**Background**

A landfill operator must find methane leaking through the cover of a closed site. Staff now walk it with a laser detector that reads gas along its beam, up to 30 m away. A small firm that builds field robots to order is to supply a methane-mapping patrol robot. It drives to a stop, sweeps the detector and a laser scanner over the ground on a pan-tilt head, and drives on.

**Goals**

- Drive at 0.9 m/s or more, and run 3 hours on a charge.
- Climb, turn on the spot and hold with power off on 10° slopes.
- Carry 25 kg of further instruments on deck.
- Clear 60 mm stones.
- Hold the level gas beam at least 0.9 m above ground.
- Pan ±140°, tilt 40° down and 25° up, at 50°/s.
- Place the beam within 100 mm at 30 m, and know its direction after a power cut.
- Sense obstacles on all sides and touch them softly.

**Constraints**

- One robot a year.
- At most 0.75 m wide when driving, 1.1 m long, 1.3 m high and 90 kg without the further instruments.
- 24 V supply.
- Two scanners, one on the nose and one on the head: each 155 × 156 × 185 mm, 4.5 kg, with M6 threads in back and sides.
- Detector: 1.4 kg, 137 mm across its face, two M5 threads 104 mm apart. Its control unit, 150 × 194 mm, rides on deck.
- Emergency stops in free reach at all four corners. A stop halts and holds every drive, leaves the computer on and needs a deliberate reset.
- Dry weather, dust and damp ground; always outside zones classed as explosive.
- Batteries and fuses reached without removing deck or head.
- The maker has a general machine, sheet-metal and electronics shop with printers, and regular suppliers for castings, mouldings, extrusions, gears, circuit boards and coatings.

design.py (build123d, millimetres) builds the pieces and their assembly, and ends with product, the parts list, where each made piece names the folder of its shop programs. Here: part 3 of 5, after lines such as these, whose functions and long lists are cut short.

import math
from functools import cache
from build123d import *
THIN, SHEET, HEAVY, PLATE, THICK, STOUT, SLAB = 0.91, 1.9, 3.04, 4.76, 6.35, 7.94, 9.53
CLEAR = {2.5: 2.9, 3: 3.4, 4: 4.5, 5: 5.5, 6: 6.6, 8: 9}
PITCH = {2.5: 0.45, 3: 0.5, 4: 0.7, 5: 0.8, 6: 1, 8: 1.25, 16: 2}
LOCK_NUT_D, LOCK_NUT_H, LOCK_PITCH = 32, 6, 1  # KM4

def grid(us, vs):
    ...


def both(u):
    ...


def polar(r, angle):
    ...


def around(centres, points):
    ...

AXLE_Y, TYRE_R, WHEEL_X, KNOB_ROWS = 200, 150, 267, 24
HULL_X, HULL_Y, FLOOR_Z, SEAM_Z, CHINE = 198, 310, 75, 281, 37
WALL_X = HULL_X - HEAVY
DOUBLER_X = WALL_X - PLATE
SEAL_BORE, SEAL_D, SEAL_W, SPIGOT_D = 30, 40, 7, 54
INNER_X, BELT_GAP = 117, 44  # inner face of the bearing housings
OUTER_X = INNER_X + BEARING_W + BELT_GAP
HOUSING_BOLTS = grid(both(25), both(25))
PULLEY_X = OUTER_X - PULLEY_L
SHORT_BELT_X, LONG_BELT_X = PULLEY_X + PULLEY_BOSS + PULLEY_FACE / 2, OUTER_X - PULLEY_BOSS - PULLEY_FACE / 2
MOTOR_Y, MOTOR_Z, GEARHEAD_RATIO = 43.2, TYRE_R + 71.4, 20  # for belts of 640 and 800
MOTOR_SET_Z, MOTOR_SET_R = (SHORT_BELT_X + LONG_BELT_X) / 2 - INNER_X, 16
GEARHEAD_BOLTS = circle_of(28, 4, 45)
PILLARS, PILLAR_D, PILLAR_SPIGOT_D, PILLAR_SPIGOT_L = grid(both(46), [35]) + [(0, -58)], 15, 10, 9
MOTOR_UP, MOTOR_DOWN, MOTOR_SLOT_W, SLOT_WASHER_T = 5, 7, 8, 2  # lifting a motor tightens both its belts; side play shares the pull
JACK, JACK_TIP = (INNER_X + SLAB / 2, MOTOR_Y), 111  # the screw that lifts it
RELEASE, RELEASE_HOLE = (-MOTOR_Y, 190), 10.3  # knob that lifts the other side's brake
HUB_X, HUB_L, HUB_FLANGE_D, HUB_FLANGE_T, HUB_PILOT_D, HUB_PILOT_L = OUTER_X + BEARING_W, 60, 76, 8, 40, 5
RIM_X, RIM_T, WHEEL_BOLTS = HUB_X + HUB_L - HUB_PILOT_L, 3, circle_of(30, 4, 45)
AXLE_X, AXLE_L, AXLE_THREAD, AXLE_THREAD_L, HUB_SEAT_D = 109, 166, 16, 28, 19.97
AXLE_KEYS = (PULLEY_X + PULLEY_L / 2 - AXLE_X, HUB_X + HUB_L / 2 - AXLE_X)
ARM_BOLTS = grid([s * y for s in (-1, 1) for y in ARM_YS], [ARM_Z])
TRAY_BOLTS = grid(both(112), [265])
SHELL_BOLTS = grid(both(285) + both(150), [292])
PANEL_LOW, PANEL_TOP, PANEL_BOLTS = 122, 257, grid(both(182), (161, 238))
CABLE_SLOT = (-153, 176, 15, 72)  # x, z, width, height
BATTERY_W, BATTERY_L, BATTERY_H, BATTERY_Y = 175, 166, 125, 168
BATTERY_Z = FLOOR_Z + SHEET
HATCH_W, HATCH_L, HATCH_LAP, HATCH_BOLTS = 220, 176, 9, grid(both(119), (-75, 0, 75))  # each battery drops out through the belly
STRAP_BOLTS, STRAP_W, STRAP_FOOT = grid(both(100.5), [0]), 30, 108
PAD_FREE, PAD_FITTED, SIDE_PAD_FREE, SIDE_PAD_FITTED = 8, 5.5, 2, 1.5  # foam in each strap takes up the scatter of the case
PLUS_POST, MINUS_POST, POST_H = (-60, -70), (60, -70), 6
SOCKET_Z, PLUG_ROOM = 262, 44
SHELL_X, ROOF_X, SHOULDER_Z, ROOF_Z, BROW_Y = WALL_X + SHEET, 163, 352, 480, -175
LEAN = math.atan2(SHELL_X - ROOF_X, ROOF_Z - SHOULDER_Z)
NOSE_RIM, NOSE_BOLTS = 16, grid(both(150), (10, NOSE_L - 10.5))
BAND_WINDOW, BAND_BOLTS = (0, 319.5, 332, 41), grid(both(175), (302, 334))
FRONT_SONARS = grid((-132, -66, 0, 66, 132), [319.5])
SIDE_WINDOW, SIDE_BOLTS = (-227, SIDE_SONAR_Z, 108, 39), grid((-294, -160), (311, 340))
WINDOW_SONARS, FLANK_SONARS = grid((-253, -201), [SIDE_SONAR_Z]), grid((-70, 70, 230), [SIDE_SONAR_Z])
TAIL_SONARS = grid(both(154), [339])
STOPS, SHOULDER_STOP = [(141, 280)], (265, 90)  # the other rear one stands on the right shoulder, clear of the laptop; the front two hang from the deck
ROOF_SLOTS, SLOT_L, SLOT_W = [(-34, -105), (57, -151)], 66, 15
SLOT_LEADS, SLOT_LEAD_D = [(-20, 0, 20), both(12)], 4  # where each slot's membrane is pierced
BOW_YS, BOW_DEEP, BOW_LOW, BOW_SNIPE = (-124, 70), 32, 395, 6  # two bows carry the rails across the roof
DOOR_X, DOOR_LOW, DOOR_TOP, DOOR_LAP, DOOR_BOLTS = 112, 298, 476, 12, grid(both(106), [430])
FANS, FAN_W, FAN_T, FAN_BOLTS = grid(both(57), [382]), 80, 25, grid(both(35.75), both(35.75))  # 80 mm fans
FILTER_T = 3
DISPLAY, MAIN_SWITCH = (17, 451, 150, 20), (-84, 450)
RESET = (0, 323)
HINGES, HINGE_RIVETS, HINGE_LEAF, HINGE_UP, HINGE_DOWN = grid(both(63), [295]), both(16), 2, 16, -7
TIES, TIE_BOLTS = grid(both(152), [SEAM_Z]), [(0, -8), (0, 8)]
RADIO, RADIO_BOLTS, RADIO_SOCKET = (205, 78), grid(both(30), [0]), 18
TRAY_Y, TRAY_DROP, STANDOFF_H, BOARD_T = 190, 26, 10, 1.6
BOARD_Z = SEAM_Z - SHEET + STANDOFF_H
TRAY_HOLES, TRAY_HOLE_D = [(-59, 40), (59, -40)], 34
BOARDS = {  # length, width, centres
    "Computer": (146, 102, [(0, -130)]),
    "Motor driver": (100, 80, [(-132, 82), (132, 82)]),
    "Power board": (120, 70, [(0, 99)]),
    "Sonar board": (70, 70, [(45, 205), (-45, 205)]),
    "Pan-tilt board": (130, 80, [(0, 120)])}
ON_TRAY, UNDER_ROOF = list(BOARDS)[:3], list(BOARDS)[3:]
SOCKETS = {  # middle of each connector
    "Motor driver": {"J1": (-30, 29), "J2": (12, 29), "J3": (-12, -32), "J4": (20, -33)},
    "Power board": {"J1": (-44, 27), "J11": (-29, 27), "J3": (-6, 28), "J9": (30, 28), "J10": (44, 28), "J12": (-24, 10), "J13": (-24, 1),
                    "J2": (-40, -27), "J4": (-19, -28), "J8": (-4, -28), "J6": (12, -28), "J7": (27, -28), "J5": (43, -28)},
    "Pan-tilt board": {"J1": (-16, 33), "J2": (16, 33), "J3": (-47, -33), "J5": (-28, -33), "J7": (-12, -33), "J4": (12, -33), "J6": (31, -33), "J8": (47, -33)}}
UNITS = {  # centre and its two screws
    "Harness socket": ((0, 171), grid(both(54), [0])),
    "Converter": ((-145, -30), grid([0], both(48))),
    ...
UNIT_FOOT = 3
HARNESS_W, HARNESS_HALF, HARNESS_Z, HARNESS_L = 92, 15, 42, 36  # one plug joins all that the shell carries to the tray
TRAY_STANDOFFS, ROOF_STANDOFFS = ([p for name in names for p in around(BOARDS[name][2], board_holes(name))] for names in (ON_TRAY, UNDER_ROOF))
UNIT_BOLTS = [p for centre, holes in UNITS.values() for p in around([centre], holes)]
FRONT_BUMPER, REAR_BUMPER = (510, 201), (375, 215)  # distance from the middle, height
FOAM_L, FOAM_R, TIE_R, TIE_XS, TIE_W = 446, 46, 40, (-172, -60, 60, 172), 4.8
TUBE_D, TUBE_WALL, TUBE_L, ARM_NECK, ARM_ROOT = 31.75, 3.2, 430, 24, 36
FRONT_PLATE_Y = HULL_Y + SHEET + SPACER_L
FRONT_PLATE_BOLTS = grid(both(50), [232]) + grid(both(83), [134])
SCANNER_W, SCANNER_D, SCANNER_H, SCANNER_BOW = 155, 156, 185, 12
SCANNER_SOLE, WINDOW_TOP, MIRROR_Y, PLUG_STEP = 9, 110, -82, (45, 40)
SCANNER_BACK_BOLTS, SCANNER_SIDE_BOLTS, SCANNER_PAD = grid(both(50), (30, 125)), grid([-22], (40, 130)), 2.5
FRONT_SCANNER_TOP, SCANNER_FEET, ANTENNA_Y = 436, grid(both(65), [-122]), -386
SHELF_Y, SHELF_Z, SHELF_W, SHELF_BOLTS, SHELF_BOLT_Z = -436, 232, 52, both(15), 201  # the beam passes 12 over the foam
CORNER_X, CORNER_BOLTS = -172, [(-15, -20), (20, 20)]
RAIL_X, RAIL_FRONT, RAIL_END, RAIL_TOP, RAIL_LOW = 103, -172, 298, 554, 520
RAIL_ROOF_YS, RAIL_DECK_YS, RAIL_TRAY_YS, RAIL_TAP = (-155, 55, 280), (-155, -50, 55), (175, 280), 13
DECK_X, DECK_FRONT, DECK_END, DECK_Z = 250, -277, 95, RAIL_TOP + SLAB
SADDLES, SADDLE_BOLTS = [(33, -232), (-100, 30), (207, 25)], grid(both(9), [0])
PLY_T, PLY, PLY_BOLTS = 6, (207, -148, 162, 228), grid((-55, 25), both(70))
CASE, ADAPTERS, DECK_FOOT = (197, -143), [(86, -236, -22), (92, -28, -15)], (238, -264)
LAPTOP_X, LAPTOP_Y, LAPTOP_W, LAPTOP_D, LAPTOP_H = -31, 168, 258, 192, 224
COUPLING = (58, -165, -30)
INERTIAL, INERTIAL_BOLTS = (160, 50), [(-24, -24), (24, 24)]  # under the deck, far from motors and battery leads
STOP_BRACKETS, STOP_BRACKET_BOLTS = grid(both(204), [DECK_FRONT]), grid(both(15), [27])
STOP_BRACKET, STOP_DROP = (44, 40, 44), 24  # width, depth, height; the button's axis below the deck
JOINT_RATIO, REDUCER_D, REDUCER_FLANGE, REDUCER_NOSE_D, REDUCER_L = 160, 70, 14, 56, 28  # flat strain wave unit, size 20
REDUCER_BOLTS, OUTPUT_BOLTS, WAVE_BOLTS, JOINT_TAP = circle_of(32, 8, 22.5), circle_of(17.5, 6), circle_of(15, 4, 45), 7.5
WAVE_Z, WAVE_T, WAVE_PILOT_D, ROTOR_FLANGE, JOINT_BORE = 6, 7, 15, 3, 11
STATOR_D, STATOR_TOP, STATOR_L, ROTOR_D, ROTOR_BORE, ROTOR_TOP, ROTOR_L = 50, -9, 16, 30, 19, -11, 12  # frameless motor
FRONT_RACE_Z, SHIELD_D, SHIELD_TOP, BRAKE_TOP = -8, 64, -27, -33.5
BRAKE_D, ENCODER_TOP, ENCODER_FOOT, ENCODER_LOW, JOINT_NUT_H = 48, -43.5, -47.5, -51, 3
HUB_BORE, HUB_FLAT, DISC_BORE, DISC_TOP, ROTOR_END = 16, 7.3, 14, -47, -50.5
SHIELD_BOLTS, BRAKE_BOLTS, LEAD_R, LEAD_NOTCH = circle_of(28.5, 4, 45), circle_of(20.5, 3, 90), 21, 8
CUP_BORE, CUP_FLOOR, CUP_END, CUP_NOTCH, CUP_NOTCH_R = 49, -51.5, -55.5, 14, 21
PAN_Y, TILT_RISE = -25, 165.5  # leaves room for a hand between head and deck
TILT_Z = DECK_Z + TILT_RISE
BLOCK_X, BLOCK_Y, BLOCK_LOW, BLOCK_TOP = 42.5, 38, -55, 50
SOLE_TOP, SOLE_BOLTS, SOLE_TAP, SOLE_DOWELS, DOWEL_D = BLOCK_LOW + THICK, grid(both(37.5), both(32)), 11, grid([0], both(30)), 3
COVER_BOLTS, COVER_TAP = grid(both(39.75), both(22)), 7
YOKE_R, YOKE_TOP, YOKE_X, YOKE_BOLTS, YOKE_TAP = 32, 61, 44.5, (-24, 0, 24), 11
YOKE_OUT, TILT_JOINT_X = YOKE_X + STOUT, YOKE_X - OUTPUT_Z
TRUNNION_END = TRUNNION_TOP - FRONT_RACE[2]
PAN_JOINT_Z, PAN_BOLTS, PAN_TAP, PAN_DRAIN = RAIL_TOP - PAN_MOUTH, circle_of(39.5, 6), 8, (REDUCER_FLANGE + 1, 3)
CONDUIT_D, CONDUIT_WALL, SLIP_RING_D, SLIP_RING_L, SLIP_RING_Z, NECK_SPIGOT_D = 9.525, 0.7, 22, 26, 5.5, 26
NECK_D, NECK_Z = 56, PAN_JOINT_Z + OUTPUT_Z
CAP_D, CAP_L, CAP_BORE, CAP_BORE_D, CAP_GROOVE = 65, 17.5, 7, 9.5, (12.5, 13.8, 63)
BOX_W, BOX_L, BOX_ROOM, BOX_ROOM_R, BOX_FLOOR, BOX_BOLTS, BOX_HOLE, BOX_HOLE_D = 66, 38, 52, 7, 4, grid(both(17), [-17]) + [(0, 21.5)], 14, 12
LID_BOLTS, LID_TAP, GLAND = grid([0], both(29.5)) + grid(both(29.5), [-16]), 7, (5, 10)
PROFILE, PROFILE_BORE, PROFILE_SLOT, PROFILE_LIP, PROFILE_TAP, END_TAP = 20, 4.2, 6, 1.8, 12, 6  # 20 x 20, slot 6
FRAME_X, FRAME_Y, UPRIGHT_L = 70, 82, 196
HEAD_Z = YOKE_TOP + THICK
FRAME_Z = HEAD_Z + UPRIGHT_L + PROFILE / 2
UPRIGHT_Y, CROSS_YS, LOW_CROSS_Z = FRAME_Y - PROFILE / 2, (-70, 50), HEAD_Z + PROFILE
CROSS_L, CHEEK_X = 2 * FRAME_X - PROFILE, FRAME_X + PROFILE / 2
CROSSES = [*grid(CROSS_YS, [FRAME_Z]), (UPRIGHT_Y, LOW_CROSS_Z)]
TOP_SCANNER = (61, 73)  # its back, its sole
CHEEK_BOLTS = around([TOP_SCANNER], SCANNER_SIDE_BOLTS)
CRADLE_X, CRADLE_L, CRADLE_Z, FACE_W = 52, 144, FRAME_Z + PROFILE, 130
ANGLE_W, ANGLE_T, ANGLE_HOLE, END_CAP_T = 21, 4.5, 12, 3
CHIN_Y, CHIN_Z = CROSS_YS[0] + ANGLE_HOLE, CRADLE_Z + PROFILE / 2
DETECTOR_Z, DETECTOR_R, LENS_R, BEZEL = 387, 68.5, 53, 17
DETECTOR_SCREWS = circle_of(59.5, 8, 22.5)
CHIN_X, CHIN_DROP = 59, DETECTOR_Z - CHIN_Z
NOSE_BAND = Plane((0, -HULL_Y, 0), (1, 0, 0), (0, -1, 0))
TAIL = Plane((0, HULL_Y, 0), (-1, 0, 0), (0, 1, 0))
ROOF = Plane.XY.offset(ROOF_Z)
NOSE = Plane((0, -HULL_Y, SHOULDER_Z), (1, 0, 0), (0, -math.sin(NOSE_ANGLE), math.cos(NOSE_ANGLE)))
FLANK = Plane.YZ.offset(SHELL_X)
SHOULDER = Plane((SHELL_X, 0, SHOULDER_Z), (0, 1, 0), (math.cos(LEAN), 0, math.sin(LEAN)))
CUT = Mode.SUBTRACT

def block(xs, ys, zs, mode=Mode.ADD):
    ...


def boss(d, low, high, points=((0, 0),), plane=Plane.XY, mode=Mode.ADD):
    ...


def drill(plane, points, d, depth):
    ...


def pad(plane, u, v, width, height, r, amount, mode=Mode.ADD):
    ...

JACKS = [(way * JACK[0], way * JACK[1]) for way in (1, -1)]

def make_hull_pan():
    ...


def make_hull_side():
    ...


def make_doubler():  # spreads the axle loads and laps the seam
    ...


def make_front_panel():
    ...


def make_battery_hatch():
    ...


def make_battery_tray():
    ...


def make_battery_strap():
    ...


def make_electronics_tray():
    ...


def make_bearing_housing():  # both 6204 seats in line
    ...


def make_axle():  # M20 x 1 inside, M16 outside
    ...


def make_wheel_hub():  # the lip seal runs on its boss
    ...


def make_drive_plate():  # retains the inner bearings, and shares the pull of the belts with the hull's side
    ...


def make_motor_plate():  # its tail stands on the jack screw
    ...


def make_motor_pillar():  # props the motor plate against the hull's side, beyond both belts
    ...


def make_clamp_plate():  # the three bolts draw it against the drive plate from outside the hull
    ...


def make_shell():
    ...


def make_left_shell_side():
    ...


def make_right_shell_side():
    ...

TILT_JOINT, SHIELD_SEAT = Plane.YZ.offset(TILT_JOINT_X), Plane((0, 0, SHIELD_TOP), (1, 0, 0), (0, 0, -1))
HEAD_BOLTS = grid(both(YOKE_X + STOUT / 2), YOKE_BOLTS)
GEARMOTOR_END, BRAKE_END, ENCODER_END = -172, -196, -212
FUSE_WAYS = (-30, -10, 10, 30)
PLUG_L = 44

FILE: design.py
@cache
def make_cable_saddle():
    with BuildPart() as saddle:
        pad(Plane.XY, 0, 0, 28, 10, 3, 2)
        boss(9, -5, 5, [(0, 2.5)], Plane.XZ)
        block(both(6), both(6), (-3, 0), CUT)
        boss(6, -5, 5, [(0, 2.8)], Plane.XZ, CUT)
        drill(Plane.XY.offset(2), SADDLE_BOLTS, CLEAR[4], 2)
    return saddle.part


@cache
def make_laptop():  # the origin lies under the middle of its hinge
    with BuildPart() as laptop:
        pad(Plane.XY, 0, LAPTOP_D / 2, LAPTOP_W, LAPTOP_D, 6, 16)
        pad(Plane.XZ, 0, (LAPTOP_H + 8) / 2, LAPTOP_W, LAPTOP_H - 8, 6, -9)
        with Locations((0, 70, 16.5)):
            with GridLocations(18, 18, 13, 5):
                Box(15, 15, 1)
        pad(Plane.XY.offset(16), 0, 155, 70, 42, 3, -0.6, CUT)
    return laptop.part


@cache
def make_laptop_screen():
    with BuildPart() as screen:
        block(both(LAPTOP_W / 2 - 8), (9, 9.6), (24, LAPTOP_H - 9))
    return screen.part


# ================================================================ where the copies go
places = {}


def copies(name, *where):
    """Notes the places of further copies of a piece, and gives their names."""
    new = [p for some in where for p in (some if isinstance(some, list) else [some])]
    known = places.setdefault(name, [])
    known += [p.location if isinstance(p, Plane) else p for p in new]
    return [f"{name}-{n + 1}" for n in range(len(known) - len(new), len(known))]


def on(frames, points=((0, 0),), lift=0.0, turn=Location()):
    frames = frames if isinstance(frames, list) else [frames]
    return [(f.location if isinstance(f, Plane) else f) * Pos(u, v, lift) * turn for f in frames for u, v in points]


def under(frames, points=((0, 0),), lift=0.0):
    return on(frames, points, lift, Rot(0, 180, 0))


def up(frames, lift, turn=Location()):
    return on(frames, lift=lift, turn=turn)


def sided(*planes):
    """On the left, and turned half round for the right."""
    return [Rot(0, 0, turn) * p.location for turn in (0, 180) for p in planes]


def other_flank(points):
    return [(-y, z) for y, z in points]


SIDES = sided(Plane.YZ)
AXLE_FRAMES = sided(*[Plane((0, s * AXLE_Y, TYRE_R), (0, s, 0), (1, 0, 0)) for s in (-1, 1)])
WHEELS = ["left front wheel", "left rear wheel", "right rear wheel", "right front wheel"]
MOTORS = sided(Plane((INNER_X, MOTOR_Y, MOTOR_Z), (0, 1, 0), (1, 0, 0)))
BATTERIES = [Rot(0, 0, turn) * Pos(0, BATTERY_Y, BATTERY_Z) for turn in (180, 0)]
TRAY, DECK, DOOR = Plane.XY.offset(SEAM_Z), Plane.XY.offset(DECK_Z), TAIL.offset(SHEET)
RIGHT_FLANK = Plane((-SHELL_X, 0, 0), (0, -1, 0), (-1, 0, 0))
BUMPERS = [Plane((0, -FRONT_BUMPER[0], FRONT_BUMPER[1]), (0, 1, 0), (1, 0, 0)), Plane((0, REAR_BUMPER[0], REAR_BUMPER[1]), (0, -1, 0), (-1, 0, 0))]
UNIT, NECK = Pos(0, PAN_Y, TILT_Z), Pos(0, PAN_Y, NECK_Z)
JOINTS = [Pos(0, PAN_Y, PAN_JOINT_Z) * Rot(0, 0, 180), UNIT * TILT_JOINT.location]  # pan, tilt
RIGHT_SHOULDER = Plane((-SHELL_X, 0, SHOULDER_Z), (0, -1, 0), (-math.cos(LEAN), 0, math.sin(LEAN)))
STOP_FRAMES = (on(Plane.XZ.offset(-DECK_FRONT), [(x, RAIL_TOP - STOP_DROP) for x, _ in STOP_BRACKETS])
               + on(ROOF, STOPS) + on(RIGHT_SHOULDER, other_flank([SHOULDER_STOP])))
TILT_ENDS = [UNIT * side.location for side in (Plane.YZ, Plane((0, 0, 0), (0, -1, 0), (-1, 0, 0)))]
AHEAD = UNIT * Plane.XZ.location
SCANNERS = [Pos(0, -FRONT_PLATE_Y - PLATE, FRONT_SCANNER_TOP) * Rot(0, 180, 0), UNIT * Pos(0, *TOP_SCANNER)]
DETECTOR = on(AHEAD, [(0, DETECTOR_Z)], -CHIN_Y)
CORNER = Pos(CORNER_X, SHELF_Y, SHELF_Z)
JUNCTION = up(TILT_ENDS[1], YOKE_OUT)

# hull
pan = copies("Hull pan", Location())
hull_sides = copies("Hull side", up(SIDES, WALL_X))
doublers = copies("Doubler", up(SIDES, DOUBLER_X))
hull_nuts = (copies("Clinch nut M5", under(NOSE_BAND, PANEL_BOLTS, -HEAVY)) + copies("Clinch nut M6", under(NOSE_BAND, FRONT_PLATE_BOLTS, -HEAVY))
             + copies("Clinch nut M4", under(TAIL, around(TIES, TIE_BOLTS[:1]), -HEAVY))
             + copies("Clinch nut M5", on(BATTERIES, HATCH_BOLTS, HEAVY - SHEET)) + copies("Clinch nut M6", on(Plane.XY, JACKS, FLOOR_Z + HEAVY)))
doubler_nuts = [copies("Clinch nut M6", under(side, ARM_BOLTS, DOUBLER_X)) + copies("Clinch nut M4", under(side, SHELL_BOLTS, DOUBLER_X)) for side in SIDES]
front_panel = copies("Front panel", NOSE_BAND)
panel_screws = copies("Button screw M5x8", on(NOSE_BAND, PANEL_BOLTS, SHEET))
front_grommet = copies("Front grommet", on(NOSE_BAND, [CABLE_SLOT[:2]], SHEET))
inlet = copies("Charging socket", on(TAIL, [(0, SOCKET_Z)]))
inlet_nut = copies("Panel nut", under(TAIL, [(0, SOCKET_Z)], -HEAVY))

# axles and wheels
housings = copies("Bearing housing", up(AXLE_FRAMES, INNER_X))
outer_races, inner_races = ([copies(f"{name} {ring} ring", up(AXLE_FRAMES, x)) for ring in ("outer", "inner")] for name, x in (("Axle bearing", OUTER_X), ("Locating bearing", INNER_X)))
seals = copies("Lip seal", up(AXLE_FRAMES, HULL_X - SEAL_W))
axles = copies("Axle", up(AXLE_FRAMES, AXLE_X))
pulley_keys, hub_keys = (copies("Axle key", up(AXLE_FRAMES, AXLE_X + z)) for z in AXLE_KEYS)
pulleys = copies("Axle pulley", *[up(f, PULLEY_X) if k % 2 else under(f, lift=OUTER_X) for k, f in enumerate(AXLE_FRAMES)])
axle_locks = copies("Lock nut", up(AXLE_FRAMES, INNER_X - LOCK_NUT_H))
housing_screws = copies("Button screw M6x20", on(AXLE_FRAMES, HOUSING_BOLTS, HULL_X))
hubs = copies("Wheel hub", up(AXLE_FRAMES, HUB_X))
hub_washers = copies("Washer M16", up(AXLE_FRAMES, HUB_X + HUB_L))
hub_nuts = copies("Axle nut", up(AXLE_FRAMES, HUB_X + HUB_L + 3))
rims, tyres = copies("Rim", up(AXLE_FRAMES, WHEEL_X)), copies("Tyre", up(AXLE_FRAMES, WHEEL_X))
wheel_bolts = [copies("Wheel bolt", on(f, WHEEL_BOLTS, RIM_X + RIM_T)) for f in AXLE_FRAMES]

# motors and belts
drive_plates = copies("Drive plate", on(SIDES, [(0, TYRE_R)], INNER_X - PLATE))
drive_screws = copies("Button screw M6x16", under(AXLE_FRAMES, HOUSING_BOLTS, INNER_X - PLATE))
motor_plates = copies("Motor plate", MOTORS)
pillars = [copies("Motor pillar", on(m, PILLARS, SLAB)) for m in MOTORS]
clamp_plates = copies("Clamp plate", up(MOTORS, -2 * PLATE))
clamp_nuts = [copies("Clinch nut M6", under(m, PILLARS, -2 * PLATE)) for m in MOTORS]
gearmotors, motor_shafts, brakes, encoders = (copies(name, MOTORS) for name in ("Gearmotor", "Gearmotor shaft", "Motor brake", "Motor encoder"))
gearhead_screws = [copies("Cap screw M5x16", on(m, GEARHEAD_BOLTS, SLAB)) for m in MOTORS]
motor_pulleys = copies("Motor pulley", MOTORS)
pulley_screws = copies("Set screw M5x8", on(MOTORS, [(0, MOTOR_SET_R)], MOTOR_SET_Z, Rot(-90, 0, 0)))
motor_washers = copies("Washer M6", on(MOTORS, PILLARS, HULL_X - INNER_X))
motor_screws = copies("Cap screw M6x100", on(MOTORS, PILLARS, HULL_X - INNER_X + SLOT_WASHER_T))
jack_screws = copies("Set screw M6x40", under(Plane.XY, JACKS, JACK_TIP - 40))
release_knobs, release_nuts = copies("Release knob", on(SIDES, [RELEASE], HULL_X)), copies("Knob nut", under(SIDES, [RELEASE], WALL_X))
long_belts, short_belts = copies("Long belt", up(MOTORS, LONG_BELT_X - INNER_X)), copies("Short belt", up(MOTORS, SHORT_BELT_X - INNER_X))
belts = [belt for pair in zip(long_belts, short_belts) for belt in pair]

# batteries and electronics
battery_trays, batteries, straps = copies("Battery tray", up(BATTERIES, -SHEET)), copies("Battery", BATTERIES), copies("Battery strap", BATTERIES)
battery_pads = copies("Battery pad", up(BATTERIES, BATTERY_H + PAD_FITTED - PAD_FREE))
side_pads = [copies("Battery side pad", *[on(b, [(way * (BATTERY_W / 2 + SIDE_PAD_FITTED), 0)], BATTERY_H / 2, Rot(0, -90 * way, 0)) for way in (-1, 1)]) for b in BATTERIES]
strap_nuts = [copies("Clinch nut M5", on(b, STRAP_BOLTS, SHEET)) for b in BATTERIES]
hatches = copies("Battery hatch", up(BATTERIES, -2 * SHEET))
strap_screws = [copies("Button screw M5x10", under(b, STRAP_BOLTS, -2 * SHEET)) for b in BATTERIES]
hatch_screws = copies("Button screw M5x8", under(BATTERIES, HATCH_BOLTS, -2 * SHEET))
tray = copies("Electronics tray", TRAY)
tray_nuts = copies("Clinch nut M4", under(SIDES, TRAY_BOLTS, DOUBLER_X - SHEET), under(TRAY, UNIT_BOLTS, -SHEET))
tray_screws = copies("Button screw M4x12", on(SIDES, TRAY_BOLTS, HULL_X))
tray_standoffs = copies("Standoff", on(TRAY, TRAY_STANDOFFS, -SHEET))
tray_grommets = copies("Grommet", on(TRAY, TRAY_HOLES))
tray_boards = [c for name in ON_TRAY for c in copies(name, on(Plane.XY, BOARDS[name][2], BOARD_Z))]
board_screws = copies("Button screw M3x6", on(Plane.XY, TRAY_STANDOFFS, BOARD_Z + BOARD_T))
tray_units = [c for name, (centre, _) in UNITS.items() for c in copies(name, on(TRAY, [centre]))]
unit_screws = copies("Button screw M4x8", on(TRAY, UNIT_BOLTS, UNIT_FOOT))
harness_plug = copies("Harness plug", on(TRAY, [UNITS["Harness socket"][0]]))

# shell
shell = copies("Shell", Location())
shell_sides = copies("Left shell side", Location()) + copies("Right shell side", Location())
bows = copies("Roof bow", *[Plane.XZ.offset(-y - HEAVY / 2) for y in BOW_YS])
shell_nuts = copies("Clinch nut M4", under(TAIL, DOOR_BOLTS + around(TIES, TIE_BOLTS[1:]), -SHEET))
shell_screws = copies("Button screw M4x10", on(SIDES, SHELL_BOLTS, SHELL_X))
PANEL_FACES = [(NOSE, NOSE_BOLTS), (NOSE_BAND, BAND_BOLTS), (FLANK, SIDE_BOLTS), (RIGHT_FLANK, other_flank(SIDE_BOLTS))]
dark_panels = (copies("Nose panel", NOSE.offset(-2 * SHEET)) + copies("Front sonar panel", NOSE_BAND.offset(-2 * SHEET))
               + copies("Side sonar panel", Plane.YZ.offset(WALL_X - SHEET), Plane.YZ.offset(-WALL_X)))
dark_nuts = [copies("Clinch nut M4", under(face, bolts, -2 * SHEET)) for face, bolts in PANEL_FACES]
dark_screws = copies("Button screw M4x8", *[on(face, bolts) for face, bolts in PANEL_FACES])
panel_sonars = [[], copies("Sonar", on(NOSE_BAND, FRONT_SONARS, -2 * SHEET)), copies("Sonar", on(FLANK, WINDOW_SONARS, -2 * SHEET)),
                copies("Sonar", on(RIGHT_FLANK, other_flank(WINDOW_SONARS), -2 * SHEET))]
shell_sonars = [copies("Sonar", on(face, points, -SHEET)) for face, points in ((TAIL, TAIL_SONARS), (FLANK, FLANK_SONARS), (RIGHT_FLANK, other_flank(FLANK_SONARS)))]
stop_switches, mushrooms = copies("Stop switch", STOP_FRAMES), copies("Stop mushroom", STOP_FRAMES)
stop_nuts = copies("Panel nut", under(STOP_FRAMES[:2], lift=-HEAVY), under(STOP_FRAMES[2:], lift=-SHEET))
roof_grommets = (copies("Slot grommet", on(ROOF, ROOF_SLOTS[:1])) + copies("Twin slot grommet", on(ROOF, ROOF_SLOTS[1:]))
                 + copies("Pan grommet", on(ROOF, [(0, PAN_Y)])))
roof_standoffs = copies("Standoff", under(ROOF, ROOF_STANDOFFS))
roof_boards = [c for name in UNDER_ROOF for c in copies(name, under(ROOF, BOARDS[name][2], -STANDOFF_H))]
roof_board_screws = copies("Button screw M3x6", under(ROOF, ROOF_STANDOFFS, -STANDOFF_H - BOARD_T))
drip_strip = copies("Drip strip", NOSE_BAND)
door = copies("Tail door", TAIL)
door_screws = copies("Button screw M4x8", on(DOOR, DOOR_BOLTS))
filters, fans, guards = copies("Fan filter", on(TAIL, FANS)), copies("Fan", on(TAIL, FANS, -FILTER_T)), copies("Fan guard", on(DOOR, FANS))
fan_screws = copies("Button screw M4x12", on(DOOR, around(FANS, FAN_BOLTS), 1.6))
display, main_switch = copies("Display", on(DOOR, [DISPLAY[:2]])), copies("Main switch", on(DOOR, [MAIN_SWITCH]))
reset_button = copies("Reset button", on(DOOR, [RESET]))
switch_nuts = copies("Panel nut", under(TAIL, [MAIN_SWITCH, RESET]))
hinges = copies("Hinge", on(TAIL, HINGES))
door_rivets = copies("Short rivet", on(DOOR, around(HINGES, grid(HINGE_RIVETS, [HINGE_UP])), HINGE_LEAF))
shell_rivets = copies("Long rivet", on(DOOR, around(HINGES, grid(HINGE_RIVETS, [HINGE_DOWN])), HINGE_LEAF))
ties = copies("Tail tie", on(TAIL, TIES))
tie_screws = copies("Button screw M4x8", on(TAIL, around(TIES, TIE_BOLTS), SHEET))
radio = copies("Radio", on(SHOULDER, [RADIO]))
radio_screws = copies("Button screw M4x8", under(SHOULDER, around([RADIO], RADIO_BOLTS), -SHEET))

# bumpers and front sensors
tubes, foams = copies("Bumper tube", BUMPERS), copies("Bumper foam", BUMPERS[0]) + copies("Rear bumper foam", BUMPERS[1])
arms = [copies(name, up(b, HULL_X), up(b, -HULL_X - STOUT)) for name, b in zip(("Front bumper arm", "Rear bumper arm"), BUMPERS)]
tube_plugs = [copies("Tube plug", up(b, TUBE_L / 2), under(b, lift=-TUBE_L / 2)) for b in BUMPERS]
foam_ties = [copies("Cable tie", *[up(b, x) for x in TIE_XS]) for b in BUMPERS]

arm_screws = copies("Cap screw M6x20", on(SIDES, ARM_BOLTS, HULL_X + STOUT))
spacers = copies("Spacer", on(NOSE_BAND, FRONT_PLATE_BOLTS, SHEET))
front_plate = copies("Front plate", Plane.XZ.offset(FRONT_PLATE_Y))
plate_screws = copies("Button screw M6x20", on(Plane.XZ, FRONT_PLATE_BOLTS, FRONT_PLATE_Y + PLATE))
scanner_parts = [copies("Scanner housing", s) + copies("Scanner window", on(s, [(0, MIRROR_Y)])) + copies("Scanner lamps", s)
                 + copies("Scanner plug", on(s, grid(both(29), [-PLUG_STEP[0] / 2]), SCANNER_H - PLUG_STEP[1]))
                 + copies("Scanner motor", on(s, [(0, MIRROR_Y)], SCANNER_SOLE)) + copies("Scanner mirror", on(s, [(0, MIRROR_Y)], SCANNER_SOLE)) for s in SCANNERS]
back_screws = copies("Button screw M6x12", under(Plane.XZ, [(x, FRONT_SCANNER_TOP - z) for x, z in SCANNER_BACK_BOLTS], FRONT_PLATE_Y))
scanner_feet = copies("Scanner foot", under(SCANNERS[0], SCANNER_FEET))
antenna = copies("GPS antenna", Location((0, ANTENNA_Y, FRONT_SCANNER_TOP), (0, 0, 45)))
shelf = copies("Corner shelf", Pos(-HULL_X, SHELF_Y, SHELF_Z))
SHELF_FACE = Plane((-HULL_X, SHELF_Y, SHELF_BOLT_Z), (0, -1, 0), (-1, 0, 0))
shelf_nuts = copies("Clinch nut M4", under(SHELF_FACE, grid(SHELF_BOLTS, [0]), -SHEET))
shelf_screws = copies("Button screw M4x12", on(SHELF_FACE, grid(SHELF_BOLTS, [0]), STOUT))
corner_scanner = [c for name in ("Corner scanner", "Corner scanner head", "Corner scanner hood") for c in copies(name, CORNER)]
corner_screws = copies("Button screw M3x6", under(CORNER, CORNER_BOLTS, -SHEET))

# rails and deck
rails = copies("Rail", *[Plane.YZ.offset(x - SLAB / 2).location * Pos(0, ROOF_Z) for x in both(RAIL_X)])
rail_screws = copies("Cap screw M5x12", under(ROOF, grid(both(RAIL_X), RAIL_ROOF_YS), -SHEET))
deck = copies("Deck", DECK)
deck_screws = copies("Countersunk screw M5x20", on(DECK, grid(both(RAIL_X), RAIL_DECK_YS)))
laptop_tray = copies("Laptop tray", Pos(0, 0, RAIL_LOW + PLATE))
laptop_screws = copies("Countersunk screw M5x16", on(Plane.XY, grid(both(RAIL_X), RAIL_TRAY_YS), RAIL_LOW + PLATE))
laptop = [c for name in ("Laptop", "Laptop screen") for c in copies(name, Pos(LAPTOP_X, LAPTOP_Y, RAIL_LOW + PLATE))]
side_board = copies("Side board", on(DECK, [PLY[:2]], PLY_T))
ply_screws = copies("Countersunk screw M4x12", on(DECK, around([PLY[:2]], PLY_BOLTS), PLY_T))
control_unit = copies("Detector control unit", on(DECK, [CASE], PLY_T))
adapters = copies("Serial adapter", *[on(DECK, [(x, y)], turn=Rot(0, 0, angle)) for x, y, angle in ADAPTERS])
deck_foot = copies("Rubber foot", on(DECK, [DECK_FOOT], -SLAB))
saddles = copies("Cable saddle", on(DECK, SADDLES))
saddle_screws = copies("Button screw M4x8", on(DECK, around(SADDLES, SADDLE_BOLTS), 2))
serial_plugs = (copies("Beige serial plug", on(DECK, [COUPLING[:2]], turn=Rot(0, 0, COUPLING[2])))
                + copies("Grey serial plug", places["Serial adapter"][1] * Pos(0, -42, 0)))
inertial_unit = copies("Inertial unit", under(DECK, [INERTIAL], -SLAB))
inertial_screws = copies("Button screw M4x10", on(places["Inertial unit"], INERTIAL_BOLTS, UNIT_FOOT))
stop_brackets = copies("Stop bracket", on(Plane.XY, STOP_BRACKETS, RAIL_TOP))
bracket_screws = copies("Button screw M4x10", under(Plane.XY, around(STOP_BRACKETS, STOP_BRACKET_BOLTS), RAIL_TOP - HEAVY))

# servo joints: pan, tilt
reducer_cases, reducer_outputs, wave_generators = (copies(name, JOINTS) for name in ("Reducer case", "Reducer output", "Wave generator"))
reducer_screws = [copies("Cap screw M3x20", on(j, REDUCER_BOLTS, REDUCER_FLANGE)) for j in JOINTS]
rotor_shafts, shields = copies("Rotor shaft", JOINTS), copies("Bearing shield", JOINTS)
wave_screws = [copies("Button screw M3x8", under(j, WAVE_BOLTS, WAVE_Z - ROTOR_FLANGE)) for j in JOINTS]
front_races = [copies(f"Joint bearing {ring} ring", up(JOINTS, FRONT_RACE_Z)) for ring in ("outer", "inner")]
rear_races = [copies(f"Shield bearing {ring} ring", up(JOINTS, BRAKE_TOP)) for ring in ("outer", "inner")]
stators, rotors = copies("Joint stator", up(JOINTS, STATOR_TOP - STATOR_L)), copies("Joint rotor", up(JOINTS, ROTOR_TOP - ROTOR_L))
joint_brakes, brake_hubs, joint_encoders = (copies(name, JOINTS) for name in ("Joint brake", "Brake hub", "Joint encoder"))
rotor_nuts, encoder_discs = copies("Rotor nut", under(JOINTS, lift=ENCODER_TOP)), copies("Encoder disc", up(JOINTS, ROTOR_END))
brake_screws = [copies("Cap screw M3x20", under(j, BRAKE_BOLTS, ENCODER_FOOT)) for j in JOINTS]
cups = copies("Pan cup", JOINTS[0]) + copies("Trunnion cup", JOINTS[1])
cup_screws = [copies("Cap screw M3x35", under(j, SHIELD_BOLTS, CUP_END)) for j in JOINTS]

# pan-tilt unit
pan_housing, conduit = copies("Pan housing", JOINTS[0]), copies("Conduit", up(JOINTS[0], CUP_END))
pan_screws = copies("Countersunk screw M4x16", on(DECK, around([(0, PAN_Y)], PAN_BOLTS)))
neck, sole, block_body = copies("Neck", NECK), copies("Sole plate", up(UNIT, BLOCK_LOW)), copies("Pan-tilt housing", UNIT)
slip_ring = copies("Slip ring", up(NECK, SLIP_RING_Z)) + copies("Slip ring rotor", up(NECK, SLIP_RING_Z))
neck_screws = copies("Cap screw M5x120", on(UNIT, OUTPUT_BOLTS, SOLE_TOP))
sole_dowels = copies("Sole dowel", on(UNIT, SOLE_DOWELS, SOLE_TOP - 4.5))
sole_screws = copies("Countersunk screw M4x16", under(UNIT, SOLE_BOLTS, BLOCK_LOW))
cover = copies("Pan-tilt cover", up(AHEAD, BLOCK_Y))
cover_screws = copies("Button screw M2.5x8", on(AHEAD, COVER_BOLTS, BLOCK_Y + SHEET))
idler_race = [copies(f"Joint bearing {ring} ring", up(JOINTS[1], TRUNNION_END))[0] for ring in ("outer", "inner")]
yoke = copies("Yoke arm", up(TILT_ENDS[0], YOKE_X)) + copies("Idler arm", up(TILT_ENDS[1], YOKE_X))
tilt_cap = copies("Tilt cap", up(TILT_ENDS[0], YOKE_OUT))
cap_screws = copies("Cap screw M5x25", on(TILT_ENDS[0], OUTPUT_BOLTS, YOKE_OUT + CAP_L - CAP_BORE))
junction_box, lid = copies("Junction box", JUNCTION), copies("Junction lid", up(JUNCTION, BOX_L))
box_screws = copies("Cap screw M4x10", on(JUNCTION, BOX_BOLTS, BOX_FLOOR))
box_bush = copies("Wide cable bush", on(JUNCTION, [(-BOX_W / 2, GLAND[1])], BOX_HOLE, Rot(0, -90, 0)))
terminals = copies("Terminal block", on(JUNCTION, [GLAND], BOX_FLOOR))
lid_screws = copies("Button screw M3x6", on(JUNCTION, LID_BOLTS, BOX_L + SHEET))
gland, gland_nut = copies("Cable gland", on(JUNCTION, [GLAND], BOX_L + SHEET)), copies("Gland nut", under(JUNCTION, [GLAND], BOX_L))

# head
head_plate = copies("Head plate", up(UNIT, YOKE_TOP))
head_screws = copies("Cap screw M4x16", on(UNIT, HEAD_BOLTS, HEAD_Z))
POSTS = grid(both(FRAME_X), [UPRIGHT_Y])
uprights, foot_screws = copies("Upright", on(UNIT, POSTS, HEAD_Z)), copies("Cap screw M5x16", under(UNIT, POSTS, YOKE_TOP))
top_rails = copies("Top rail", on(AHEAD, grid(both(FRAME_X), [FRAME_Z]), FRAME_Y, Rot(180, 0, 0)))
top_screws = copies("Button screw M5x30", on(UNIT, POSTS, FRAME_Z + PROFILE / 2))
crossbars = copies("Crossbar", on(TILT_ENDS[0], CROSSES, -CROSS_L / 2))
cheeks = copies("Cheek plate", up(TILT_ENDS[0], CHEEK_X), up(TILT_ENDS[0], -CHEEK_X - PLATE))
cheek_screws = copies("Button screw M5x35", on(TILT_ENDS[0], CROSSES, CHEEK_X + PLATE), under(TILT_ENDS[0], CROSSES, -CHEEK_X - PLATE))
side_screws = copies("Button screw M6x12", on(TILT_ENDS[0], CHEEK_BOLTS, CHEEK_X + PLATE), under(TILT_ENDS[0], CHEEK_BOLTS, -CHEEK_X - PLATE))
end_caps = copies("End cap", on(AHEAD, grid(both(FRAME_X), [FRAME_Z]), FRAME_Y))
end_screws = copies("Button screw M5x8", on(AHEAD, grid(both(FRAME_X), [FRAME_Z]), FRAME_Y + END_CAP_T))
slot_nuts = copies("Slot nut", on(UNIT, grid(both(CRADLE_X), CROSS_YS), FRAME_Z + PROFILE / 2 - PROFILE_LIP))
cradle_rails = copies("Cradle rail", on(AHEAD, grid(both(CRADLE_X), [CRADLE_Z]), FRAME_Y, Rot(180, 0, 0)))
cradle_face = copies("Cradle face", on(AHEAD, [(0, CRADLE_Z)], FRAME_Y))
face_screws = copies("Button screw M5x8", on(AHEAD, grid(both(CRADLE_X), [CRADLE_Z]), FRAME_Y + HEAVY))
angles = copies("Angle bracket", on(UNIT, grid(both(CRADLE_X), [CHIN_Y]), CHIN_Z))
cradle_screws = (copies("Button screw M5x30", on(UNIT, grid(both(CRADLE_X), CROSS_YS[:1]), CHIN_Z + ANGLE_T))
                 + copies("Button screw M5x25", on(UNIT, grid(both(CRADLE_X), CROSS_YS[1:]), CHIN_Z)))
detector = copies("Detector", DETECTOR) + copies("Detector lens", up(DETECTOR, BEZEL - 7)) + copies("Strap clip", on(DETECTOR, [(-CHIN_X, -68)], -12))
bezel_screws = copies("Button screw M3x6", on(DETECTOR, DETECTOR_SCREWS, BEZEL))
chin_screws = copies("Button screw M5x12", on(DETECTOR, grid(both(CRADLE_X), [ANGLE_HOLE + 2 - CHIN_DROP]), ANGLE_T))


# ================================================================ how they are held and put together
def place_of(copy):
    name, _, number = copy.rpartition("-")
    return places[name][int(number) - 1]


def axis_of(copy, sign=1):
    return [round(sign * v, 4) + 0 for v in Plane(place_of(copy)).z_dir]


def point_of(copy):
    return list(place_of(copy).position)


def fit(names, travel=30, sign=1):
    """Steps for copies that each come along their own axis."""
    ways = {}
    for copy in names:
        ways.setdefault(tuple(axis_of(copy, sign)), []).append(copy)
    return [{"put": some, "from": list(way), "travel": travel} for way, some in ways.items()]


def put(names, way=None, travel=40, **more):
    names = [names] if isinstance(names, str) else names
    return [{"put": names, **({"from": list(way), "travel": travel} if way else {}), **more}]


def bench(name, steps, *how, **more):
    """Built aside, then put on as one."""
    return [{"group": name, "steps": steps}, *put("@" + name, *how, **more)]


def joined(names, hosts, how):
    return [[copy, host, how] for copy, host in zip(names, hosts * len(names) if len(hosts) == 1 else hosts)]


def thread(d, start, end, male=False, pitch=None):
    return {"male": male, "d": d, "pitch": pitch or PITCH[d], "from": list(start), "to": list(end)}


def threads(d, plane, points, depth):
    return [thread(d, plane.from_local_coords((u, v, 0)), plane.from_local_coords((u, v, -depth))) for u, v in points]


def made(name, material, finish, *tapped_holes):
    return {name: {"folder": name.lower().replace(" ", "_").replace("-", "_"), "material": material, "finish": finish,
                   **({"threads": [t for some in tapped_holes for t in some]} if tapped_holes else {})}}


def bought(name, what, finish=None, grams=None, material=None, **more):
    return {name: {"bought": what, **{k: v for k, v in dict(finish=finish, grams=grams, material=material, **more).items() if v}}}


def flat(lists):
    return [item for some in lists for item in some]


UP, DOWN, FRONT, BACK, LEFT, RIGHT = (0, 0, 1), (0, 0, -1), (0, -1, 0), (0, 1, 0), (1, 0, 0), (-1, 0, 0)


# Rails
#   24 V battery   two 12 V 28 Ah in series: front minus to rear plus, front plus through the 50 A fuse to the master switch, rear minus to the earth bar; 6 mm2
#   24 V charge    socket, 10 A fuse, battery side of the master switch: it charges with the robot off; 1.5 mm2
#   24 V drive     from the master switch through the contactor and a 25 A fuse a side; 13 A each, held to 26 A by the drivers; 4 mm2
#   24 V control   from the master switch through a 10 A fuse to the power board; F1 feeds the converter, F2 the stop circuit, F3 pan and tilt; 1.5 mm2
#   24 V steady    150 W converter; F4 scanners, F5 computer and the pan-tilt logic, F6 fans; 3.2 A with all loads on
#   5 V            on each motor driver and servo module (encoders), and from the computer (inertial unit, display, corner scanner)
# Loads
#   wheel motors   one motor driver each (four MOSFETs, shunt, 26 A limit): motor on J2, encoder on J4, ribbon with current and heat to the computer on J3;
#                  a suppressor diode takes what a braking motor feeds back while the contactor is open
#   stop buttons   four in series on J3 of the power board, reset button on J11; a stop drops relay K1, and with it the contactor (J4),
#                  the motors of pan and tilt (J8) and all four spring brakes; nothing moves again until the reset button is pressed
#   pan and tilt   pan-tilt board with two servo modules, 5 A, 8 A peak: motors on J3 and J4, absolute encoders on J5 and J6, brakes on J7 and J8,
#                  CAN to the computer on J2; the tilt joint's leads pass the slip ring (three 2 A rings a phase); a stop leaves the encoders live
#   scanners       front on J6 and top on J7 of the power board, data to the two serial adapters; the head's lead has a coil of slack on deck
#   fans           J9 and J10 of the power board; wheel brakes on J12 and J13; computer on J5, with its watchdog and brake lines
#   sonars         17 on two ranging modules, three of them blind behind the front plate; these modules, the inertial unit, display and radio
#                  take data and supply from the computer, the laptop data only
#   detector       its own lead, with a fold of slack on deck, to its control unit, which has its own battery and reports to the laptop
# All leads between shell and tray pass the one harness plug. A lead of several cores is drawn as one, without its plug or lug
POWER_RED, SHEATH, GREY, PALE = "#b02018 rubber", "black rubber", "#8c8c8c rubber", "#d3cab2 rubber"


def lead(d, finish, corners, r=4, body="base"):
    """A cable along a polygon whose corners are rounded to r diameters; a name among the corners changes the body that carries it."""
    points = []
    for corner in corners:
        if isinstance(corner, str):
            body = corner
        else:
            points.append((body, Vector(corner)))
    legs = [b - a for (_, a), (_, b) in zip(points, points[1:])]
    turns = [0, *[math.tan(math.radians(a.get_angle(b)) / 2) for a, b in zip(legs, legs[1:])], 0]
    room = [leg.length / max(a + b, 1e-6) for leg, a, b in zip(legs, turns, turns[1:])]
    cuts = [0, *[turn * min(r * d, a, b) for turn, a, b in zip(turns[1:], room, room[1:])], 0]
    through = []
    for k, leg in enumerate(legs):
        way = leg.normalized()
        for (carrier, point), shift in ((points[k], cuts[k]), (points[k + 1], -cuts[k + 1])):
            if not through or math.dist(through[-1][1], point + way * shift) > 0.5:
                through.append([carrier, [round(v, 2) for v in point + way * shift], [round(v, 3) for v in way]])
    return {"d": d, "finish": finish, "through": through}


def hop(start, z, *more):
    """Up from one terminal, across at that height, and down to another."""
    return [start, *[(p[0], p[1], z) for p in (start, *more)], more[-1]]


def down_to(end, z):
    return [(*end[:2], z), end]


def at(copy, x=0, y=0, z=0):
    return tuple((place_of(copy) * Pos(x, y, z)).position)


def plug(copy, socket, aside=0):
    x, y = SOCKETS[copy.rpartition("-")[0]][socket]
    return at(copy, x + aside, y, BOARD_T)


def local(frame, *points):
    return [tuple((frame * Pos(point)).position) for point in points]


def battery_lead(battery, post):
    """From a post, with a fold that lets the battery down through its hatch."""
    x, y = post
    return local(place_of(battery), (x, y, BATTERY_H + POST_H), (x, y, BATTERY_H + 28), (x, y + 90, BATTERY_H + 28), (x, y + 90, FOLD_Z - BATTERY_Z))


def harness(d, finish, pin, shell_side, tray_side):
    """Both halves of a lead that passes the harness plug; pin is its x and its row."""
    x, z, rear = pin[0], SEAM_Z + HARNESS_Z + 6 * pin[1], HARNESS_Y + HARNESS_HALF + HARNESS_L
    last = shell_side[-1]
    if last[1] > HULL_Y - 45:  # on the tail door, with a hanging loop that lets it swing down
        way_in = [(last[0], rear + 26, last[2]), (last[0], rear + 26, SEAM_Z - 38), (x, rear + 66, SEAM_Z - 38), (x, rear + 66, z)]
    else:
        way_in = [(x, rear + 20, last[2]), (x, rear + 20, z)]
    *over, end = tray_side
    onward = [(x, HARNESS_Y - 36, z), (x, HARNESS_Y - 90, over[0][2]), *over] if over else [(*end[:2], z)]
    return [lead(d, finish, [*shell_side, *way_in, (x, rear, z)]), lead(d, finish, [(x, HARNESS_Y - HARNESS_HALF, z), *onward, end])]


def hanging(start, z):
    return [start, (*start[:2], z)]


def sonar_lead(copy, board, channel):
    back, out, end = at(copy, z=-12), at(copy, z=-26 - channel), at(board, 20, 5 * channel - 20, 10)
    riser = (out[0], max(out[1], BROW_Y), out[2])  # behind the sloping nose
    return lead(2, SHEATH, [back, *[out] * (riser != out), *hop(riser, 400 + 3 * channel, end)])


def to_controller(d, corners, socket, z):
    end = plug(controller, socket)
    return lead(d, SHEATH, [*corners, (*corners[-1][:2], z), (*end[:2], z), end])


computer, drivers, power_board = tray_boards[0], tray_boards[1:3], tray_boards[3]
sonar_boards, controller = roof_boards[:2], roof_boards[2]
_, converter, contactor, main_fuse, earth_bar, fuse_block = tray_units
fuse_way = lambda k, side: at(fuse_block, FUSE_WAYS[k], 17 * side, 22)  # control, charge, left drive, right drive
port = lambda x: at(computer, x, 42, 15)
stud = lambda k: at(earth_bar, 16 * k - 24, 0, 24)
stop_pole = lambda k, side, z=0: at(stop_switches[k], 0, 4 * side, z - 36)
slot_lead = lambda k, n, *zs: [(ROOF_SLOTS[k][0] + SLOT_LEADS[k][n], ROOF_SLOTS[k][1], z) for z in zs]
SONAR_GROUPS = [panel_sonars[1][2:] + panel_sonars[2] + shell_sonars[1] + shell_sonars[0][:1], panel_sonars[1][:2] + panel_sonars[3] + shell_sonars[2] + shell_sonars[0][1:]]
SWITCH_POLES = [at(main_switch[0], x, 0, -36) for x in both(4)]
HARNESS_Y, FOLD_Z = UNITS["Harness socket"][0][1], SEAM_Z - 14
LAPTOP_PORTS, ON_DECK, IN_SADDLE = [at(laptop[0], x, 0, 4.5) for x in (-40, 75, 90, 105)], DECK_Z + 2.3, DECK_Z + 3
COIL = [(-178 + x, -75 + 1.25 * y, DECK_Z + 3.2 + 1.1 * k) for k in range(23) for x, y in [polar(62 - 0.6 * k, 150 + 60 * k)]]
STATOR_END, BRAKE_MIDDLE, ENCODER_MIDDLE = STATOR_TOP - STATOR_L, (BRAKE_TOP + ENCODER_TOP) / 2, (ENCODER_FOOT + ENCODER_LOW) / 2
JOINT_LEADS = [  # motor, encoder, brake: diameter, way out of the pan joint, way out of the tilt joint, place in the conduit
    (2.5, [(0, -22, STATOR_END), (0, -22, STATOR_END - 3), (0, -28.5, STATOR_END - 11)], [(0, -22, STATOR_END), (0, -22, STATOR_END - 7.6), (0, -41.5, STATOR_END - 7.6)], (-2, 0)),
    (2.5, [(-4, -16, ENCODER_MIDDLE), (-4, -27, ENCODER_MIDDLE)], [(-4, -16, ENCODER_MIDDLE), (-4, -39, ENCODER_MIDDLE)], (1, -1.8)),
    (2, [(4, -23.7, BRAKE_MIDDLE), (4, -29.8, BRAKE_MIDDLE)], [(4, -23.7, BRAKE_MIDDLE), (4, -40, BRAKE_MIDDLE)], (1, 1.8))]

cables = [
    lead(6, POWER_RED, battery_lead(batteries[0], MINUS_POST) + battery_lead(batteries[1], PLUS_POST)[::-1]),
    lead(6, POWER_RED, [*battery_lead(batteries[0], PLUS_POST), *hop((59, -40, FOLD_Z), 345, at(main_fuse, 0, -22, 26))]),
    lead(6, SHEATH, [*battery_lead(batteries[1], MINUS_POST), (20, 31, FOLD_Z), *hop((-59, 31, FOLD_Z), 352, stud(0))]),
    *harness(6, POWER_RED, (37, 1), SWITCH_POLES[:1], down_to(at(main_fuse, 0, 22, 26), 372)),
    *harness(6, POWER_RED, (-37, 1), SWITCH_POLES[1:], down_to(at(contactor, 11, 0, 60), 385)),
    *flat([lead(4.5, POWER_RED, hop(at(contactor, -11, 4 * k - 2, 60), 395 + 6 * k, fuse_way(k + 2, -1))), lead(4.5, POWER_RED, hop(fuse_way(k + 2, 1), 346 - 8 * k, plug(driver, "J1", -3.6))),
           lead(4.5, SHEATH, hop(stud(k + 1), 336 + 18 * k, plug(driver, "J1", 3.6)))] for k, driver in enumerate(drivers)),
    lead(6, POWER_RED, hop(at(contactor, 11, 3, 60), 377, fuse_way(0, -1))), lead(6, POWER_RED, hop(at(main_fuse, 3, 22, 26), 352, fuse_way(1, -1))),
    lead(3, POWER_RED, hop(fuse_way(0, 1), 362, plug(power_board, "J1", -2))), lead(3, SHEATH, hop(stud(3), 330, plug(power_board, "J1", 2))),
    lead(6, GREY, hop(plug(power_board, "J2"), 360, at(converter, 25, 0, 32))),
    lead(3, GREY, [*hanging(plug(power_board, "J4"), 325), at(contactor, 0, 40, 44), at(contactor, 0, 20, 44)]),
    lead(3, POWER_RED, [at(inlet[0], -4, 0, -36), (4, 235, SOCKET_Z), *hop((75, 205, SOCKET_Z), 330, fuse_way(1, 1))]),
    lead(3, SHEATH, [at(inlet[0], 4, 0, -36), (-4, 235, SOCKET_Z), *hop((-75, 205, SOCKET_Z), 324, stud(3))]),
    lead(4, GREY, hop(plug(power_board, "J5"), 330, port(45))),
    *flat(harness(2.5, GREY, (x, -1), [at(fan, 0, -39, -FAN_T)], [plug(power_board, socket)]) for fan, socket, x in zip(fans, ("J10", "J9"), (40, 30))),
    # wheel drives
    *flat([*[lead(4, finish, hop(at(gearmotors[k], 2.2 * side, 39, -166), 365, plug(drivers[k], "J2", 3.6 * side))) for finish, side in ((POWER_RED, -1), (SHEATH, 1))],
           lead(3, GREY, hop(at(brakes[k], 0, 29, -177), 356, plug(power_board, ("J12", "J13")[k]))),
           lead(3, GREY, [at(encoders[k], 0, 28, -204), at(encoders[k], 0, 38, -204), *hop(at(encoders[k], 0, 50, -186), 326, plug(drivers[k], "J4"))]),
           lead(1.2, GREY, hop(plug(drivers[k], "J3"), 322, (85 * (2 * k - 1), -60, 0), at(computer, 56 * (2 * k - 1), 10, 11)), 10),
           lead(1.5, "steel", [at(brakes[k], 0, RELEASE[1] - MOTOR_Z, BRAKE_END), at(release_knobs[1 - k], z=-16)])] for k in (0, 1)),
    # stop circuit
    *harness(2.5, POWER_RED, (-9, -1), [stop_pole(3, 1), stop_pole(3, 1, -25), (-80, 242, 410)], [plug(power_board, "J3", -1.25)]),
    lead(4, SHEATH, [stop_pole(3, -1), stop_pole(3, -1, -25), *slot_lead(0, 1, 425, 520), (-60, -205, 530), stop_pole(0, 1, -30), stop_pole(0, 1)]),
    lead(4, SHEATH, [stop_pole(0, -1), stop_pole(0, -1, -20), stop_pole(1, 1, -20), stop_pole(1, 1)]),
    lead(4, SHEATH, [stop_pole(1, -1), stop_pole(1, -1, -30), (40, -205, 520), *slot_lead(0, 2, 510, 425), *down_to(stop_pole(2, 1), 425)]),
    *harness(2.5, POWER_RED, (-3, -1), [*hanging(stop_pole(2, -1), 415), (100, 242, 415)], [plug(power_board, "J3", 1.25)]),
    *harness(3, GREY, (-29, -1), [at(reset_button[0], 4, 0, -36)], [plug(power_board, "J11")]),
    # sensors in the body
    *[sonar_lead(sonar, board, channel) for group, board in zip(SONAR_GROUPS, sonar_boards) for channel, sonar in enumerate(group)],
    *flat(harness(3, GREY, (x, -1), hanging(at(board, -26, 0, 10), 395), down_to(at(computer, math.copysign(56, x), -15, 11), 366)) for board, x in zip(sonar_boards, (22, -39))),
    *harness(4, GREY, (-25, 1), [at(display[0], z=-24)], down_to(port(-22), 405)),
    *harness(5, GREY, (25, 1), [at(radio[0], z=-8), at(radio[0], z=-55)], down_to(port(30), 410)),
    *harness(4, SHEATH, (12, 1), [at(inertial_unit[0], 10, -29, 16), (160, -100, 538), (69, -100, 505), *slot_lead(1, 1, 505, 432)], down_to(port(-10), 400)),
    # pan and tilt
    *harness(5, SHEATH, (5, -1), hanging(plug(controller, "J1"), 420), [plug(power_board, "J8")]),
    *harness(4, GREY, (-12, 1), hanging(plug(controller, "J2"), 426), down_to(port(-34), 380)),
    *[to_controller(d, local(JOINTS[0], *way_out), socket, 438 - 3 * k) for k, ((d, way_out, _, _), socket) in enumerate(zip(JOINT_LEADS, ("J3", "J5", "J7")))],
    *[to_controller(d, [at(slip_ring[1], x, y, -9)], socket, 429 - 3 * k) for k, ((d, _, _, (x, y)), socket) in enumerate(zip(JOINT_LEADS, ("J4", "J6", "J8")))],
    *[lead(d, SHEATH, [*way_out, *down_to(at(slip_ring[0], x + 2, 2 * y, SLIP_RING_L), way_out[-1][2])], body="turret")
      for d, _, points, (x, y) in JOINT_LEADS for way_out in [local(JOINTS[1], *points)]],
    # nose
    lead(3, "#2a2a30 rubber", [at(antenna[0], 18, 18, 6), (2, -336, 443), (12, -330, 472), (40, -290, 466), (50, -235, 432), (96, -222, 442), (128, -180, 486), (168, -172, 496),
                               (180, -110, 538), at(inertial_unit[0], -10, -29, 16)], 8),
    lead(5, SHEATH, [at(scanner_parts[0][4], 27, 0, 28), (-100, -344, 262), (-128, -348, 292), (-152, -352, 262), (-153, -350, 200), (-153, -268, 200), (-100, -250, 400),
                     (*plug(power_board, "J6")[:2], 400), plug(power_board, "J6")], 5),
    lead(4.5, PALE, [at(corner_scanner[2], 12, 12, 61), at(corner_scanner[2], 14, 14, 88), (-102, -360, 432), (-72, -310, 497), (-20, -290, 500), (14, -300, 468), (14, -314.4, 400), (14, -314.4, 285),
                     (5, -314.4, 150), (5, -314.4, 108), (-140, -320, 108), (-153, -335, 152), (-153, -290, 156), (-140, -280, 260), (-45, -220, 385), (-45, -88, 385), port(-45)], 14),
    lead(4.5, PALE, [at(adapters[0], 0, 42, 10), at(adapters[0], 0, 84, 10), at(serial_plugs[0], 0, 30, 9), at(serial_plugs[0], 0, 0, 9)]),
    lead(4.5, PALE, [at(serial_plugs[0], 0, -PLUG_L, 6), (33, -214, ON_DECK + 0.5), (33, -262, ON_DECK + 0.5), (-12, -272, 569), (-42, -296, 562),
                     (-42, -292, 495), (0, -292, 464), (66, -300, 452), (66, -314.4, 390), (66, -314.4, 180), (45, -355, 180), (29, -355, 215), at(scanner_parts[0][3], 0, -11, 39)], 8),
    # deck
    lead(4, "#3a3a3e rubber", [at(adapters[0], 0, -34, 10), at(adapters[0], 0, -62, 10), (10, -300, 548), (-82, -302, 546), (-58, -272, 576), (0, -180, ON_DECK), (48, -90, ON_DECK),
                               (48, 110, ON_DECK + 1), (44, 122, LAPTOP_PORTS[1][2]), LAPTOP_PORTS[1]], 7),
    lead(4, "#3a3a3e rubber", [at(adapters[1], 0, 42, 10), at(adapters[1], 0, 60, 10), (59, 70, ON_DECK), (59, 104, ON_DECK), (59, 118, LAPTOP_PORTS[2][2]), LAPTOP_PORTS[2]]),
    lead(4, SHEATH, [at(control_unit[0], -40, 97, 12), at(control_unit[0], -40, 140, 12), (74, 70, ON_DECK), (74, 104, ON_DECK), (74, 118, LAPTOP_PORTS[3][2]), LAPTOP_PORTS[3]]),
    *harness(4, GREY, (0, 1), [LAPTOP_PORTS[0], (-71, 120, LAPTOP_PORTS[0][2]), (-78, 95, 515), (-78, -40, 502), *slot_lead(0, 0, 502, 415)], down_to(port(10), 390)),
    *harness(4, SHEATH, (14, -1), [at(serial_plugs[1], 3, -PLUG_L, 9), at(serial_plugs[1], 3, -75, 9), (10, -135, ON_DECK + 4), (-45, -70, ON_DECK), (-55, 108, ON_DECK + 4), (-55, 108, 496),
                                   (-55, -60, 496), (0, -140, 496), *slot_lead(1, 0, 496, 405)], [plug(power_board, "J7")]),
    # head
    lead(6, SHEATH, [at(serial_plugs[1], -3, -PLUG_L, 9), at(serial_plugs[1], -3, -68, 9), (20, -120, DECK_Z + 3.2), (-100, -60, IN_SADDLE), (-100, 22, IN_SADDLE), (-100, 38, IN_SADDLE), (-100, 74, IN_SADDLE), (-190, 50, DECK_Z + 3.2), *COIL,
                     "head", at(gland[0], z=46), at(gland[0], z=23), at(terminals[0], z=14)], 9),

    *[lead(4, SHEATH, [at(terminals[0], -11, 2.4 * side, 10), at(terminals[0], -75, 2.4 * side, 10),
                       *[(x, PAN_Y + v, TILT_Z + w) for x, v, w in ((3 * side - 62, 104, 50), (29 * side, 104, 150), (29 * side, 104, 240))], at(copy, 0, 18, 22)], body="head")
      for copy, side in zip(scanner_parts[1][3:5], (-1, 1))],
    lead(6, SHEATH, [at(detector[0], z=-152), at(detector[0], z=-215), (50, 140, TILT_Z + 311), (74, 112, TILT_Z + 211), "base", (88, 92, 650), (88, 86, DECK_Z + 9), (130, 86, DECK_Z + 8),
                     (130, 10, DECK_Z + 8), (168, 10, DECK_Z + 8), (168, 86, IN_SADDLE), (207, 86, IN_SADDLE), (207, 5, IN_SADDLE), at(control_unit[0], 10, 115, 12),
                     at(control_unit[0], 10, 97, 12)], 8, "head"),
    # the detector's carrying strap hangs beside the head, drawn as its two runs
    *[lead(9, "#1d1d1b fabric", [at(detector[2], -15, 9 - rise), (x - 2, -10, TILT_Z + 319 - rise), (x - 2, 0, TILT_Z + 231), (x - 2, -60, TILT_Z + 91), "base", (x - 4, -78, TILT_Z - 29), (x - 10, -100, DECK_Z + 4.7),
                                 (x - 22, -160, DECK_Z + 4.7)], 12, "head") for x, rise in ((-92, 9), (-101, 0))]]


if __name__ == "__main__":
    assembly = Compound(children=[
        *[place * make_hull_pan() for place in places["Hull pan"]],  # Hull pan
        *[place * make_hull_side() for place in places["Hull side"]],  # Hull side
        *[place * make_doubler() for place in places["Doubler"]],  # Doubler
        *[place * make_front_panel() for place in places["Front panel"]],  # Front panel
        *[place * make_battery_hatch() for place in places["Battery hatch"]],  # Battery hatch
        *[place * make_battery_tray() for place in places["Battery tray"]],  # Battery tray
        *[place * make_battery_strap() for place in places["Battery strap"]],  # Battery strap
        *[place * make_electronics_tray() for place in places["Electronics tray"]],  # Electronics tray
        *[place * make_bearing_housing() for place in places["Bearing housing"]],  # Bearing housing
        *[place * make_axle() for place in places["Axle"]],  # Axle
        *[place * make_wheel_hub() for place in places["Wheel hub"]],  # Wheel hub
        *[place * make_drive_plate() for place in places["Drive plate"]],  # Drive plate
        *[place * make_motor_plate() for place in places["Motor plate"]],  # Motor plate
        *[place * make_motor_pillar() for place in places["Motor pillar"]],  # Motor pillar
        *[place * make_clamp_plate() for place in places["Clamp plate"]],  # Clamp plate
        *[place * make_shell() for place in places["Shell"]],  # Shell
        *[place * make_left_shell_side() for place in places["Left shell side"]],  # Left shell side
        *[place * make_right_shell_side() for place in places["Right shell side"]],  # Right shell side
